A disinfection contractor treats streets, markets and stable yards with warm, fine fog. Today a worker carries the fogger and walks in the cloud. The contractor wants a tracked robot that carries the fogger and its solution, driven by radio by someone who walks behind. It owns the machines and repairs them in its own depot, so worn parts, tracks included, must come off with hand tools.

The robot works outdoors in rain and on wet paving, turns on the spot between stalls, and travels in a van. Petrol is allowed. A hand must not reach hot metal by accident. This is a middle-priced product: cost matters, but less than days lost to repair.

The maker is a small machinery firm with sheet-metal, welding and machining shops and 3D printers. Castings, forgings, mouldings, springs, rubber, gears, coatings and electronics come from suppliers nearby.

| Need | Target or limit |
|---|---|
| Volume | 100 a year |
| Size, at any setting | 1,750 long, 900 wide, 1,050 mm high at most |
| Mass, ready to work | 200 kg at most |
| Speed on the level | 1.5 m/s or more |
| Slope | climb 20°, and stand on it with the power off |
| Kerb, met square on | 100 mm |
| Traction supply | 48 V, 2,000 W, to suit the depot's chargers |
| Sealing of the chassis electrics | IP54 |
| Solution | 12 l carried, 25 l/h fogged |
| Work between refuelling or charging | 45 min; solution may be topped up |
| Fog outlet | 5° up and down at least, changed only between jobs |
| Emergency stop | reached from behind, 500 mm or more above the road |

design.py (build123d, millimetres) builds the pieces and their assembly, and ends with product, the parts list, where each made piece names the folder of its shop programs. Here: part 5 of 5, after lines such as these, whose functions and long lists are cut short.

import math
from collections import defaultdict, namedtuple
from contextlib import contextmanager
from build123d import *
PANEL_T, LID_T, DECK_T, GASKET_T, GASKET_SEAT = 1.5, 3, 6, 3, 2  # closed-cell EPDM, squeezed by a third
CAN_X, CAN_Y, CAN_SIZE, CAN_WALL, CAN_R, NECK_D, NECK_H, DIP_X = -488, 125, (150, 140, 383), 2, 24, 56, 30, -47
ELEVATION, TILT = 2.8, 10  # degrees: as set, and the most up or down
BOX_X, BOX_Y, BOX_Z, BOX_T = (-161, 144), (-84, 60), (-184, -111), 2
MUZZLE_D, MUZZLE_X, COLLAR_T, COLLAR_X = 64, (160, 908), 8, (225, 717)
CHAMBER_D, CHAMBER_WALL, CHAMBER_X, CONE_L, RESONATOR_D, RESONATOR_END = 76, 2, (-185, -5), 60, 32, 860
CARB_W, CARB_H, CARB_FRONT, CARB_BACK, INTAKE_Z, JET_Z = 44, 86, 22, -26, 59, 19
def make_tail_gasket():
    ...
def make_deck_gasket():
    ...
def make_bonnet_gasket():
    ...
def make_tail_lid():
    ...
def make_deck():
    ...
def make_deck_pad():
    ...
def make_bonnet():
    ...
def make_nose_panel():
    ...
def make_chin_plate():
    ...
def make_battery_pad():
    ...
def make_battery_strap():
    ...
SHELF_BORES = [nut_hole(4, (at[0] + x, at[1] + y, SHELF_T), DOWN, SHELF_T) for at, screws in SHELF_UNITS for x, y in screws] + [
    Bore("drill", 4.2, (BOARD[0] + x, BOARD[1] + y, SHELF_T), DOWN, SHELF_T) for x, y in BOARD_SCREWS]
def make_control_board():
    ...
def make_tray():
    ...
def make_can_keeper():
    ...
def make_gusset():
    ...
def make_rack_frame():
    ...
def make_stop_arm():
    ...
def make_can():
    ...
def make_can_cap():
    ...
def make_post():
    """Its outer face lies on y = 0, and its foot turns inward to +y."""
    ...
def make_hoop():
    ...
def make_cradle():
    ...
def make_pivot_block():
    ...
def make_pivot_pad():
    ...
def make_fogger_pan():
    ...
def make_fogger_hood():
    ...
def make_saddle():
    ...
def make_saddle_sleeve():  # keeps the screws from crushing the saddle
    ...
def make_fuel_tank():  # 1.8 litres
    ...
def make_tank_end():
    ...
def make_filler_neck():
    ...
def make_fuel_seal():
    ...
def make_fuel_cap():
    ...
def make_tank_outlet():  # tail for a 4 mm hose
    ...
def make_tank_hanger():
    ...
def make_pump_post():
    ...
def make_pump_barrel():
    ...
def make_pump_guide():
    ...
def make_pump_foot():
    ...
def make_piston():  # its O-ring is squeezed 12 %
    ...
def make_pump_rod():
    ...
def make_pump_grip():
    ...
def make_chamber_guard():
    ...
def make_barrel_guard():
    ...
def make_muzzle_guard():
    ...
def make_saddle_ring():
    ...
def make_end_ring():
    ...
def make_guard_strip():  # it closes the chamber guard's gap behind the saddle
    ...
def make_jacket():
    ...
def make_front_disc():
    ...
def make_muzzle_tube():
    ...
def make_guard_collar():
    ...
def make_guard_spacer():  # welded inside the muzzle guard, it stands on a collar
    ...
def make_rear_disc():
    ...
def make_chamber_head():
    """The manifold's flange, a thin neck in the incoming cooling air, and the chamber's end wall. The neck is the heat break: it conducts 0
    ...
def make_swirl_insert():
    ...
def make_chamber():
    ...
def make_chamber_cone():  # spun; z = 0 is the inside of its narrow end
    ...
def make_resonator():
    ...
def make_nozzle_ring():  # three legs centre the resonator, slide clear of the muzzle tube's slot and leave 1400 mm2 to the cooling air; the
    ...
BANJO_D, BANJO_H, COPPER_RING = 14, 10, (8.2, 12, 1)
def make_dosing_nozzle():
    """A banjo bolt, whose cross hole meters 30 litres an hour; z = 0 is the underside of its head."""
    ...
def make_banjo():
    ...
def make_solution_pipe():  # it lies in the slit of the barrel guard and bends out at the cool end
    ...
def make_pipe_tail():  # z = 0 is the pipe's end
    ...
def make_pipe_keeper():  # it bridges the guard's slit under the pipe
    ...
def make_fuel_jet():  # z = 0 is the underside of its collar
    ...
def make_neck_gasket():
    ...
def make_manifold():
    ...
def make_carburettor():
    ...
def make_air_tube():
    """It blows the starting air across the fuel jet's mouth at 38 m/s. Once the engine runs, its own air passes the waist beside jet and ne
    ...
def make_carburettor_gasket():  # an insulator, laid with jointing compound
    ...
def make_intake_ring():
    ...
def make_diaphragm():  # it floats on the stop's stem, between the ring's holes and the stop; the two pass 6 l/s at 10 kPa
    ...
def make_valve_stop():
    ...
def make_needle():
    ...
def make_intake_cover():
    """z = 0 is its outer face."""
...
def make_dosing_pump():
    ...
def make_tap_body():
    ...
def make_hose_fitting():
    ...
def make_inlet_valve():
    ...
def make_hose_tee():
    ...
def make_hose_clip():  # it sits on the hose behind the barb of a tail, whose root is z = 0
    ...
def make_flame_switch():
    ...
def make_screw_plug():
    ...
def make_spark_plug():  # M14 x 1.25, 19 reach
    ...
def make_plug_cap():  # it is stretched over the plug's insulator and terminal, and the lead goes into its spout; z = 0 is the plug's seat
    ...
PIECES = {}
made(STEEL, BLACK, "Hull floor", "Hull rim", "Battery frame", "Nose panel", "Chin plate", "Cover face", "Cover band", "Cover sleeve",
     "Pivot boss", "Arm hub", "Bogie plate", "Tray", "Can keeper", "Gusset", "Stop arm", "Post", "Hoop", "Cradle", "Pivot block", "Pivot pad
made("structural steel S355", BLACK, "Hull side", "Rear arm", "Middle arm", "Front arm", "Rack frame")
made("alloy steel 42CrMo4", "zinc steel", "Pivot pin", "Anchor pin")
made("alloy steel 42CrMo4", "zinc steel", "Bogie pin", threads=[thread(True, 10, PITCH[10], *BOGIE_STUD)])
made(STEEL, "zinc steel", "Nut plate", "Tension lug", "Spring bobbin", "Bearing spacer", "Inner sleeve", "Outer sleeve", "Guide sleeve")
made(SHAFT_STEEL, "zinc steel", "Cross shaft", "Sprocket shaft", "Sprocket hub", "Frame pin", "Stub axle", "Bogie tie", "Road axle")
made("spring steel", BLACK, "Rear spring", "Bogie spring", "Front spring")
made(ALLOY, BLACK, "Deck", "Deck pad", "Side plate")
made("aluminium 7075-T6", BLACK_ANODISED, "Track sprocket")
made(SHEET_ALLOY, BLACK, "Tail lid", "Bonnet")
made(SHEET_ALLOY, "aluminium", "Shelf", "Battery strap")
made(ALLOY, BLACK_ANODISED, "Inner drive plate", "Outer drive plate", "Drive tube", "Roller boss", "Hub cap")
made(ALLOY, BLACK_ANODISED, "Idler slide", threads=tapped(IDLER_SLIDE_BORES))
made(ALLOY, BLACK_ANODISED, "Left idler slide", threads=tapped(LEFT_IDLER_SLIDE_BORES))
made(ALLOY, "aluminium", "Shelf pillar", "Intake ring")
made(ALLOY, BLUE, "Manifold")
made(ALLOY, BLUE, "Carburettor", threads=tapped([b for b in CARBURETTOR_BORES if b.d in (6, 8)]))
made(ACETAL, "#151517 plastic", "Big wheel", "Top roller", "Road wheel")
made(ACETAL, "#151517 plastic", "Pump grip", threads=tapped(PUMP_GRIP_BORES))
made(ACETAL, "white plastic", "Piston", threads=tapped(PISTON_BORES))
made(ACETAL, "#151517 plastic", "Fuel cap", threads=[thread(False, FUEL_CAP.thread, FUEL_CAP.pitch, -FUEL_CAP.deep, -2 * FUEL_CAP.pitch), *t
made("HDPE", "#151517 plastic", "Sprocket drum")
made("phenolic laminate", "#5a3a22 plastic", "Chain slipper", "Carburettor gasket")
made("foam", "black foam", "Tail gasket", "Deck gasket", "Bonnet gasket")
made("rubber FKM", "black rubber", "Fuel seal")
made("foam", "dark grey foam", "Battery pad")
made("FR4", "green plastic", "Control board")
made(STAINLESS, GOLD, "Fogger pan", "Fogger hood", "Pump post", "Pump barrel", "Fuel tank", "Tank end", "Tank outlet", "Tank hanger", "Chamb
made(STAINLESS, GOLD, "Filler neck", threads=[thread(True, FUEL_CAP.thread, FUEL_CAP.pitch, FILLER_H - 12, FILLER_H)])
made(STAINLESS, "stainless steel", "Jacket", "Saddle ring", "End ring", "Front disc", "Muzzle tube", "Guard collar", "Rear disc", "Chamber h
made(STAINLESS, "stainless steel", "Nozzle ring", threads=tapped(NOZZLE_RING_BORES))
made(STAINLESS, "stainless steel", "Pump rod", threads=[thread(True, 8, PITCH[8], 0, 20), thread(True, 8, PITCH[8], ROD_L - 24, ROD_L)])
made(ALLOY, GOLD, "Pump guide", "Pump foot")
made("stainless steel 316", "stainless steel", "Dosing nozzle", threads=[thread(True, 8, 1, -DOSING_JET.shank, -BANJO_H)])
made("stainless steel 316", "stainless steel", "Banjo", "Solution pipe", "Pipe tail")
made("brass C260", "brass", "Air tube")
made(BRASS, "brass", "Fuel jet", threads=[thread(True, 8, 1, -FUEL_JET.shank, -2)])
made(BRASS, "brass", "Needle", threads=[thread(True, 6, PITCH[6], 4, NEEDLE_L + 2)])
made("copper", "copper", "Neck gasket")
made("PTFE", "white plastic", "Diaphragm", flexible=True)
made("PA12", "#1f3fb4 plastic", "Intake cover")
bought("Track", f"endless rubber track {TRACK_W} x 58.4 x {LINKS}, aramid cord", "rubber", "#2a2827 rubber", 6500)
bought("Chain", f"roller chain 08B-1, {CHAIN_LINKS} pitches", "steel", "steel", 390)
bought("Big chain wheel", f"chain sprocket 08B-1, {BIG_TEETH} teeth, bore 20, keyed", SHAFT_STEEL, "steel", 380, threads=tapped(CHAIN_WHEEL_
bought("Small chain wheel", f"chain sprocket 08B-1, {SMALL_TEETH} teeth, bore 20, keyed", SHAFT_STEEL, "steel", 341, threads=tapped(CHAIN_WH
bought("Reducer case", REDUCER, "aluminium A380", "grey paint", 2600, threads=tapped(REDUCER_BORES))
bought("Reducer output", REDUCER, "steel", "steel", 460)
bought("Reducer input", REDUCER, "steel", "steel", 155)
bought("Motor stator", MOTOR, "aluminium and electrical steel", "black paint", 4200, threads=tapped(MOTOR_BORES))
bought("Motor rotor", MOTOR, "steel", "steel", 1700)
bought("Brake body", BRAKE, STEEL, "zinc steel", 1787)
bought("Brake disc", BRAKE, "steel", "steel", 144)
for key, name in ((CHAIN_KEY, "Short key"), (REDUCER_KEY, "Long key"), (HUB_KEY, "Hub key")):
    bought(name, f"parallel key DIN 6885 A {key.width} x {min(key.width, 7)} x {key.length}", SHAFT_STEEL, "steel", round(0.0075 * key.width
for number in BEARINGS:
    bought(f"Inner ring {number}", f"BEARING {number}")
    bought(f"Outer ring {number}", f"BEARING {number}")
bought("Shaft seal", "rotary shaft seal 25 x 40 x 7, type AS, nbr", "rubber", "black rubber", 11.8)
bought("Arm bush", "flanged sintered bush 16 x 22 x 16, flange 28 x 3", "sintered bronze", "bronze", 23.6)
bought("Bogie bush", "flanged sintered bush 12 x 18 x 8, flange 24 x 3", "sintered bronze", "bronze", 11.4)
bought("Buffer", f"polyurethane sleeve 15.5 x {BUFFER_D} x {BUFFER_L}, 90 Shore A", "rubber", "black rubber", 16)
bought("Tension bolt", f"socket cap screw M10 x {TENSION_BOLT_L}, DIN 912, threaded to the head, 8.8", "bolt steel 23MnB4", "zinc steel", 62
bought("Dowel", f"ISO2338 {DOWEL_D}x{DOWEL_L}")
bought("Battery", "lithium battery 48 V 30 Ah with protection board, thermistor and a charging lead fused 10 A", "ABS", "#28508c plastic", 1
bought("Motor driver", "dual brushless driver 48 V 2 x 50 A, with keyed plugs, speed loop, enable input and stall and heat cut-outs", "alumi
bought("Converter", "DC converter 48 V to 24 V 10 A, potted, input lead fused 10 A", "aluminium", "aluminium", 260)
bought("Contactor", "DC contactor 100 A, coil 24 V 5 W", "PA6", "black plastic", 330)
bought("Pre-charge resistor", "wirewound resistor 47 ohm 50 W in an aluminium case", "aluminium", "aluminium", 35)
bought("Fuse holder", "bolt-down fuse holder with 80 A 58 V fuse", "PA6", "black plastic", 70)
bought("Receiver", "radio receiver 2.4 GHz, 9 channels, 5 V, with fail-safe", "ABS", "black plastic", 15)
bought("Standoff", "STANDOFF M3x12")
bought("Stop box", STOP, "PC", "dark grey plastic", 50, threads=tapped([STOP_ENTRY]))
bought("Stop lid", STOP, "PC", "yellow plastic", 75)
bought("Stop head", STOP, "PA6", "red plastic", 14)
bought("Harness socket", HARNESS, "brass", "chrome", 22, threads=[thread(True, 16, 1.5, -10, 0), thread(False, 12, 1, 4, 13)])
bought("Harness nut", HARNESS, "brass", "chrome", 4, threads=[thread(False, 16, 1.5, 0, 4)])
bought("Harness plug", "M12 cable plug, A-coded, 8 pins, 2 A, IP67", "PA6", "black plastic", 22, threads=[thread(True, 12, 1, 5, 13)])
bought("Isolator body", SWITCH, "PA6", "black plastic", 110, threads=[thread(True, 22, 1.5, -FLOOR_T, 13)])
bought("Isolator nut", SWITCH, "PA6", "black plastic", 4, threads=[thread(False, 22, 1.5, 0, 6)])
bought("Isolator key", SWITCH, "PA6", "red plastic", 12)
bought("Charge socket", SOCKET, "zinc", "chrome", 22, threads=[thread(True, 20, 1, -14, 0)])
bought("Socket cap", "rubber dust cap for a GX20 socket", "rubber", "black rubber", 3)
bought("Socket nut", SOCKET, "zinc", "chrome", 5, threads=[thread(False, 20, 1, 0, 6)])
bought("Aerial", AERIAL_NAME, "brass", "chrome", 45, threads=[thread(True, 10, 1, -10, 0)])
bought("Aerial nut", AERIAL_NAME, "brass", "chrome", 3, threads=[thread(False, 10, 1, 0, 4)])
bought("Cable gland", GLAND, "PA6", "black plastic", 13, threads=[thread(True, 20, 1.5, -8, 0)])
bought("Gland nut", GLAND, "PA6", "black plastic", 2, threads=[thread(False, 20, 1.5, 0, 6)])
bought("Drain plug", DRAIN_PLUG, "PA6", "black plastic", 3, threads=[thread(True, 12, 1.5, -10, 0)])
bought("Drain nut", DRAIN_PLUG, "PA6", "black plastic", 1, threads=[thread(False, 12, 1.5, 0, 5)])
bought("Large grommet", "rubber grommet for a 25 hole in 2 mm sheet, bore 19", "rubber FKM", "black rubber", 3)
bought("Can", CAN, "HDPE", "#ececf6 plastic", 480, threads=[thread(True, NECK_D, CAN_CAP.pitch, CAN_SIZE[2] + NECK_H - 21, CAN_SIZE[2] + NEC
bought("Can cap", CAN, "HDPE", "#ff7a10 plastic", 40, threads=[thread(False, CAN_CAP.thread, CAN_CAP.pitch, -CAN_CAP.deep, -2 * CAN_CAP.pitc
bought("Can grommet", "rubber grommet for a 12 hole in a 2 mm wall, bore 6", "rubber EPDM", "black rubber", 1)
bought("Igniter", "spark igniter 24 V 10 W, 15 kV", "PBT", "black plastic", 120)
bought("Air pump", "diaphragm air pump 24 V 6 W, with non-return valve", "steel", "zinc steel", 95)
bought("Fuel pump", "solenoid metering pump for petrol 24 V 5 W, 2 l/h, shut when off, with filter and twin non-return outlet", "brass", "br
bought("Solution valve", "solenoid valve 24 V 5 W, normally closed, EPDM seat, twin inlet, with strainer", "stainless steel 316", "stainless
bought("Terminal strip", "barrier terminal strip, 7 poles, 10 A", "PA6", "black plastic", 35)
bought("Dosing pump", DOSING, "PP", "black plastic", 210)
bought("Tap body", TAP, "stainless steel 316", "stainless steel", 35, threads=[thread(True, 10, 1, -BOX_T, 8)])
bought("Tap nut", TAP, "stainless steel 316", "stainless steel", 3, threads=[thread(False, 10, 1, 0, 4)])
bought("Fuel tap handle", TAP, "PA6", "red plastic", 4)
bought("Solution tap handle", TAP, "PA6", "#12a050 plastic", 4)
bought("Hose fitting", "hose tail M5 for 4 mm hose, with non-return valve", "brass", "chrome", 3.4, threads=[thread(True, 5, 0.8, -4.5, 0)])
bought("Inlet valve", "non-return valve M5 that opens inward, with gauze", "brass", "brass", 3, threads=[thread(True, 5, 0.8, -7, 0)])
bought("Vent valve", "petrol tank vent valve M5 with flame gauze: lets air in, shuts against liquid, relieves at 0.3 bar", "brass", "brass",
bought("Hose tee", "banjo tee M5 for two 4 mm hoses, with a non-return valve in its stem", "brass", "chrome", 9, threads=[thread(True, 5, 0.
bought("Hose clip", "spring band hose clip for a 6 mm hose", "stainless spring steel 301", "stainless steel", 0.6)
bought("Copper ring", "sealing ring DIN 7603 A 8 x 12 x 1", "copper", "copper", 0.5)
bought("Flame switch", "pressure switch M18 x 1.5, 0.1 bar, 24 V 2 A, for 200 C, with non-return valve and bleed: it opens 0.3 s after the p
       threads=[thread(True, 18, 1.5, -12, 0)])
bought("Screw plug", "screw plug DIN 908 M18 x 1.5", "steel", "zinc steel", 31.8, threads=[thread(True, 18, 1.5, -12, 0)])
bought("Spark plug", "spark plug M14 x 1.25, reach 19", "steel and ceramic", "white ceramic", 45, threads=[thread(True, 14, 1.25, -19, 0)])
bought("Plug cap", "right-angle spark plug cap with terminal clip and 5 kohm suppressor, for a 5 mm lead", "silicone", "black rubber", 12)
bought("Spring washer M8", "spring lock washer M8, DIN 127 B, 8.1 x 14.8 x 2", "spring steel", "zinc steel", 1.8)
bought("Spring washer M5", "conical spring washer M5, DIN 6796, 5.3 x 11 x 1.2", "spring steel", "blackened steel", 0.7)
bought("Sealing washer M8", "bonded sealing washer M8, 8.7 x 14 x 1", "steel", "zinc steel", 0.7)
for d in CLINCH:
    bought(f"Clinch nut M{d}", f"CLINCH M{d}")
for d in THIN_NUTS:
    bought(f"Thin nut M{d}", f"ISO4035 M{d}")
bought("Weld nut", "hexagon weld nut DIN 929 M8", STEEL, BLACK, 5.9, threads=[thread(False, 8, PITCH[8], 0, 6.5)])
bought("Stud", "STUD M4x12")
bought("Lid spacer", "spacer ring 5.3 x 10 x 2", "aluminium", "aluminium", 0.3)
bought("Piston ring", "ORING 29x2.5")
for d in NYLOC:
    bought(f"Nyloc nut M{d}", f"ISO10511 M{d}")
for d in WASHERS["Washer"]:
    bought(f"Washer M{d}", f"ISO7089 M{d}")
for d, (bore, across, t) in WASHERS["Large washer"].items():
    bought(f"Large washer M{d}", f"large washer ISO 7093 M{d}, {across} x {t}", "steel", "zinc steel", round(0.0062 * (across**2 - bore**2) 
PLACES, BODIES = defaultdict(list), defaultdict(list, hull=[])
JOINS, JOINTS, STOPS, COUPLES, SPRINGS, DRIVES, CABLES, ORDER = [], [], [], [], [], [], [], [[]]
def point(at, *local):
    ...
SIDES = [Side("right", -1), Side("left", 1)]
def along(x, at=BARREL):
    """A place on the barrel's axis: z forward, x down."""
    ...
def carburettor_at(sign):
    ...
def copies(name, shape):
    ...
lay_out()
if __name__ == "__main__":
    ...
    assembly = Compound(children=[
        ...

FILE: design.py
        *copies("Contactor", make_unit(CONTACTOR_UNIT)),  # Contactor
        *copies("Fuse holder", make_unit(FUSE_UNIT)),  # Fuse holder
        *copies("Pre-charge resistor", make_unit(PRECHARGE_UNIT)),  # Pre-charge resistor
        *copies("Receiver", make_receiver()),  # Receiver
        *copies("Control board", make_control_board()),  # Control board
        *copies("Cap screw M3x6", make_cap_screw(3, 6)),  # Cap screw M3x6
        *copies("Battery pad", make_battery_pad()),  # Battery pad
        *copies("Battery", make_battery()),  # Battery
        *copies("Battery strap", make_battery_strap()),  # Battery strap
        *copies("Button screw M6x10", make_button_screw(6, 10)),  # Button screw M6x10
        *copies("Tail gasket", make_tail_gasket()),  # Tail gasket
        *copies("Tail lid", make_tail_lid()),  # Tail lid
        *copies("Lid spacer", ring(5.3, 10, GASKET_SEAT)),  # Lid spacer
        *copies("Aerial", make_aerial()),  # Aerial
        *copies("Aerial nut", make_panel_nut(10, 14, 4)),  # Aerial nut
        *copies("Harness socket", make_harness_socket()),  # Harness socket
        *copies("Harness nut", make_panel_nut(16, 20, 4)),  # Harness nut
        *copies("Button screw M5x12", make_button_screw(5, 12)),  # Button screw M5x12
        *copies("Deck gasket", make_deck_gasket()),  # Deck gasket
        *copies("Deck", make_deck()),  # Deck
        *copies("Deck pad", make_deck_pad()),  # Deck pad
        *copies("Button screw M5x10", make_button_screw(5, 10)),  # Button screw M5x10
        *copies("Post", make_post()),  # Post
        *copies("Sealing washer M8", ring(*WASHERS["Sealing washer"][8])),  # Sealing washer M8
        *copies("Button screw M8x25", make_button_screw(8, 25)),  # Button screw M8x25
        *copies("Bonnet gasket", make_bonnet_gasket()),  # Bonnet gasket
        *copies("Bonnet", make_bonnet()),  # Bonnet
        *copies("Nose panel", make_nose_panel()),  # Nose panel
        *copies("Chin plate", make_chin_plate()),  # Chin plate
        *copies("Button screw M5x8", make_button_screw(5, 8)),  # Button screw M5x8
        *copies("Tray", make_tray()),  # Tray
        *copies("Can keeper", make_can_keeper()),  # Can keeper
        *copies("Rack frame", make_rack_frame()),  # Rack frame
        *copies("Gusset", make_gusset()),  # Gusset
        *copies("Stop arm", make_stop_arm()),  # Stop arm
        *copies("Stop box", make_stop_box()),  # Stop box
        *copies("Stop lid", make_stop_lid()),  # Stop lid
        *copies("Stop head", make_stop_head()),  # Stop head
        *copies("Can", make_can()),  # Can
        *copies("Can grommet", make_grommet(12, 6, CAN_WALL, 16, 13)),  # Can grommet
        *copies("Can cap", make_can_cap()),  # Can cap
        *copies("Fogger pan", make_fogger_pan()),  # Fogger pan
        *copies("Stud", make_stud()),  # Stud
        *copies("Igniter", make_unit(IGNITER_UNIT)),  # Igniter
        *copies("Nyloc nut M4", make_nyloc_nut(4)),  # Nyloc nut M4
        *copies("Air pump", make_air_pump()),  # Air pump
        *copies("Solution valve", make_solenoid_unit()),  # Solution valve
        *copies("Terminal strip", make_unit(TERMINAL_UNIT)),  # Terminal strip
        *copies("Dosing pump", make_dosing_pump()),  # Dosing pump
        *copies("Large grommet", make_grommet(25, 19, BOX_T, 31, 31)),  # Large grommet
        *copies("Fogger hood", make_fogger_hood()),  # Fogger hood
        *copies("Fuel pump", make_solenoid_unit()),  # Fuel pump
        *copies("Hose clip", make_hose_clip()),  # Hose clip
        *copies("Pump post", make_pump_post()),  # Pump post
        *copies("Fuel tank", make_fuel_tank()),  # Fuel tank
        *copies("Tank end", make_tank_end()),  # Tank end
        *copies("Tank outlet", make_tank_outlet()),  # Tank outlet
        *copies("Filler neck", make_filler_neck()),  # Filler neck
        *copies("Tank hanger", make_tank_hanger()),  # Tank hanger
        *copies("Fuel seal", make_fuel_seal()),  # Fuel seal
        *copies("Fuel cap", make_fuel_cap()),  # Fuel cap
        *copies("Vent valve", make_inlet_valve()),  # Vent valve
        *copies("Saddle", make_saddle()),  # Saddle
        *copies("Saddle sleeve", make_saddle_sleeve()),  # Saddle sleeve
        *copies("Jacket", make_jacket()),  # Jacket
        *copies("Saddle ring", make_saddle_ring()),  # Saddle ring
        *copies("End ring", make_end_ring()),  # End ring
        *copies("Front disc", make_front_disc()),  # Front disc
        *copies("Muzzle tube", make_muzzle_tube()),  # Muzzle tube
        *copies("Guard collar", make_guard_collar()),  # Guard collar
        *copies("Chamber guard", make_chamber_guard()),  # Chamber guard
        *copies("Button screw M4x8", make_button_screw(4, 8)),  # Button screw M4x8
        *copies("Guard strip", make_guard_strip()),  # Guard strip
        *copies("Barrel guard", make_barrel_guard()),  # Barrel guard
        *copies("Button screw M4x6", make_button_screw(4, 6)),  # Button screw M4x6
        *copies("Chamber", make_chamber()),  # Chamber
        *copies("Chamber head", make_chamber_head()),  # Chamber head
        *copies("Chamber cone", make_chamber_cone()),  # Chamber cone
        *copies("Resonator", make_resonator()),  # Resonator
        *copies("Nozzle ring", make_nozzle_ring()),  # Nozzle ring
        *copies("Rear disc", make_rear_disc()),  # Rear disc
        *copies("Swirl insert", make_swirl_insert()),  # Swirl insert
        *copies("Copper ring", ring(*COPPER_RING)),  # Copper ring
        *copies("Solution pipe", make_solution_pipe()),  # Solution pipe
        *copies("Pipe tail", make_pipe_tail()),  # Pipe tail
        *copies("Banjo", make_banjo()),  # Banjo
        *copies("Dosing nozzle", make_dosing_nozzle()),  # Dosing nozzle
        *copies("Pipe keeper", make_pipe_keeper()),  # Pipe keeper
        *copies("Muzzle guard", make_muzzle_guard()),  # Muzzle guard
        *copies("Guard spacer", make_guard_spacer()),  # Guard spacer
        *copies("Button screw M4x16", make_button_screw(4, 16)),  # Button screw M4x16
        *copies("Neck gasket", make_neck_gasket()),  # Neck gasket
        *copies("Manifold", make_manifold()),  # Manifold
        *copies("Spring washer M5", ring(*WASHERS["Spring washer"][5])),  # Spring washer M5
        *copies("Cap screw M5x70", make_cap_screw(5, 70)),  # Cap screw M5x70
        *copies("Spark plug", make_spark_plug()),  # Spark plug
        *copies("Plug cap", make_plug_cap()),  # Plug cap
        *copies("Screw plug", make_screw_plug()),  # Screw plug
        *copies("Flame switch", make_flame_switch()),  # Flame switch
        *copies("Carburettor gasket", make_carburettor_gasket()),  # Carburettor gasket
        *copies("Carburettor", make_carburettor()),  # Carburettor
        *copies("Air tube", make_air_tube()),  # Air tube
        *copies("Intake ring", make_intake_ring()),  # Intake ring
        *copies("Diaphragm", make_diaphragm()),  # Diaphragm
        *copies("Valve stop", make_valve_stop()),  # Valve stop
        *copies("Button screw M4x12", make_button_screw(4, 12)),  # Button screw M4x12
        *copies("Fuel jet", make_fuel_jet()),  # Fuel jet
        *copies("Needle", make_needle()),  # Needle
        *copies("Thin nut M6", make_panel_nut(6, *THIN_NUTS[6])),  # Thin nut M6
        *copies("Hose tee", make_hose_tee()),  # Hose tee
        *copies("Cap screw M5x80", make_cap_screw(5, 80)),  # Cap screw M5x80
        *copies("Intake cover", make_intake_cover()),  # Intake cover
        *copies("Button screw M4x40", make_button_screw(4, 40)),  # Button screw M4x40
        *copies("Tap body", make_tap_body()),  # Tap body
        *copies("Tap nut", make_panel_nut(10, 14, 4)),  # Tap nut
        *copies("Fuel tap handle", make_handle(6, 10, 26, 16)),  # Fuel tap handle
        *copies("Solution tap handle", make_handle(6, 10, 26, 16)),  # Solution tap handle
        *copies("Cradle", make_cradle()),  # Cradle
        *copies("Pivot block", make_pivot_block()),  # Pivot block
        *copies("Pivot pad", make_pivot_pad()),  # Pivot pad
        *copies("Spring washer M8", ring(*WASHERS["Spring washer"][8])),  # Spring washer M8
        *copies("Hoop", make_hoop()),  # Hoop
        *copies("Pump barrel", make_pump_barrel()),  # Pump barrel
        *copies("Piston", make_piston()),  # Piston
        *copies("Piston ring", make_piston_ring()),  # Piston ring
        *copies("Pump rod", make_pump_rod()),  # Pump rod
        *copies("Pump guide", make_pump_guide()),  # Pump guide
        *copies("Pump foot", make_pump_foot()),  # Pump foot
        *copies("Pump grip", make_pump_grip()),  # Pump grip
        *copies("Hose fitting", make_hose_fitting()),  # Hose fitting
        *copies("Inlet valve", make_inlet_valve()),  # Inlet valve
        *copies("Harness plug", make_harness_plug()),  # Harness plug
    ])

    product = {
        "name": "Tracked disinfection fogging robot",
        "yearly": 100,
        "pieces": PIECES,
        "bodies": dict(BODIES),
        "joins": JOINS,
        "joints": JOINTS,
        "stops": STOPS,
        "couples": COUPLES,
        "springs": SPRINGS,
        "drives": DRIVES,
        "rolls": {"along": [1, 0, 0], "wheels": [[f"{side.name} track", side.sprocket] for side in SIDES]},
        "tools": [{"on": "Muzzle tube-1", "at": point(along(MUZZLE_X[1])), "payload_kg": 0}],
        # 48 V, from the 30 Ah battery, 80 A at most: fuse, isolator, contactor, dual driver (2 x 50 A); 10 mm2. The charging socket has its own lead to the pack's protection board.
        #   The resistor across the contactor charges the driver's capacitors at 1 A as soon as the isolator is on; the board closes the contactor a second later.
        #   Each motor (25 A, 45 A at peak): three 4 mm2 phases and a Hall cable, each in a keyed plug on its half of the driver. The driver takes its commands from the control board.
        # 24 V, from the converter behind the isolator, 10 A: the control board, fused 5 A. One contact of the stop button feeds all of the board's outputs, so it drops the contactor
        #   and the brakes and shuts off fuel and solution; the other opens the driver's enable input. One output and one two-core cable each: contactor coil 0.2 A, brakes 1 A each.
        #   Through seven cores of the harness, its M12 plug and the terminal strip: igniter 0.4 A, air pump 0.25 A, fuel pump and solution valve 0.2 A each, dosing pump 0.4 A, flame switch.
        #   The flame switch is closed only while the engine pulses. It feeds the solution valve and the dosing pump, and the board reads it. Without it the board strokes the fuel pump only
        #   in a 5 s trial for ignition, slowly and with spark and air on; after a failed trial or a flame-out it purges with air and waits for a new start command.
        # 5 V, from the board's regulator, 0.5 A: controller and radio receiver, whose coaxial lead goes to the aerial.
        "cables": CABLES,
        "order": ORDER[0],
        "show": [{"move": {"starting pump": 150}, "seconds": 0.5},
                 {"move": {"starting pump": 0, "fuel tap": 90, "solution tap": 90}, "seconds": 0.5},
                 {"move": {"elevation": TILT - ELEVATION}, "seconds": 1},
                 {"move": {"roll": 600}, "seconds": 2},
                 {"move": {"elevation": -TILT - ELEVATION}, "seconds": 1},
                 {"move": {"roll": 0, "elevation": 0}, "seconds": 1.5}],
        "spec": {"grams": 167000, "volts": 48, "watts": 2000, "ip": 54,  # mass: an estimate, with empty cans
                 "flows": [{"of": "air", "in": point(carburettor_at(-1), -4, 0, INTAKE_Z), "out": point(along(RESONATOR_END - 5)), "bore": 5}]},
    }
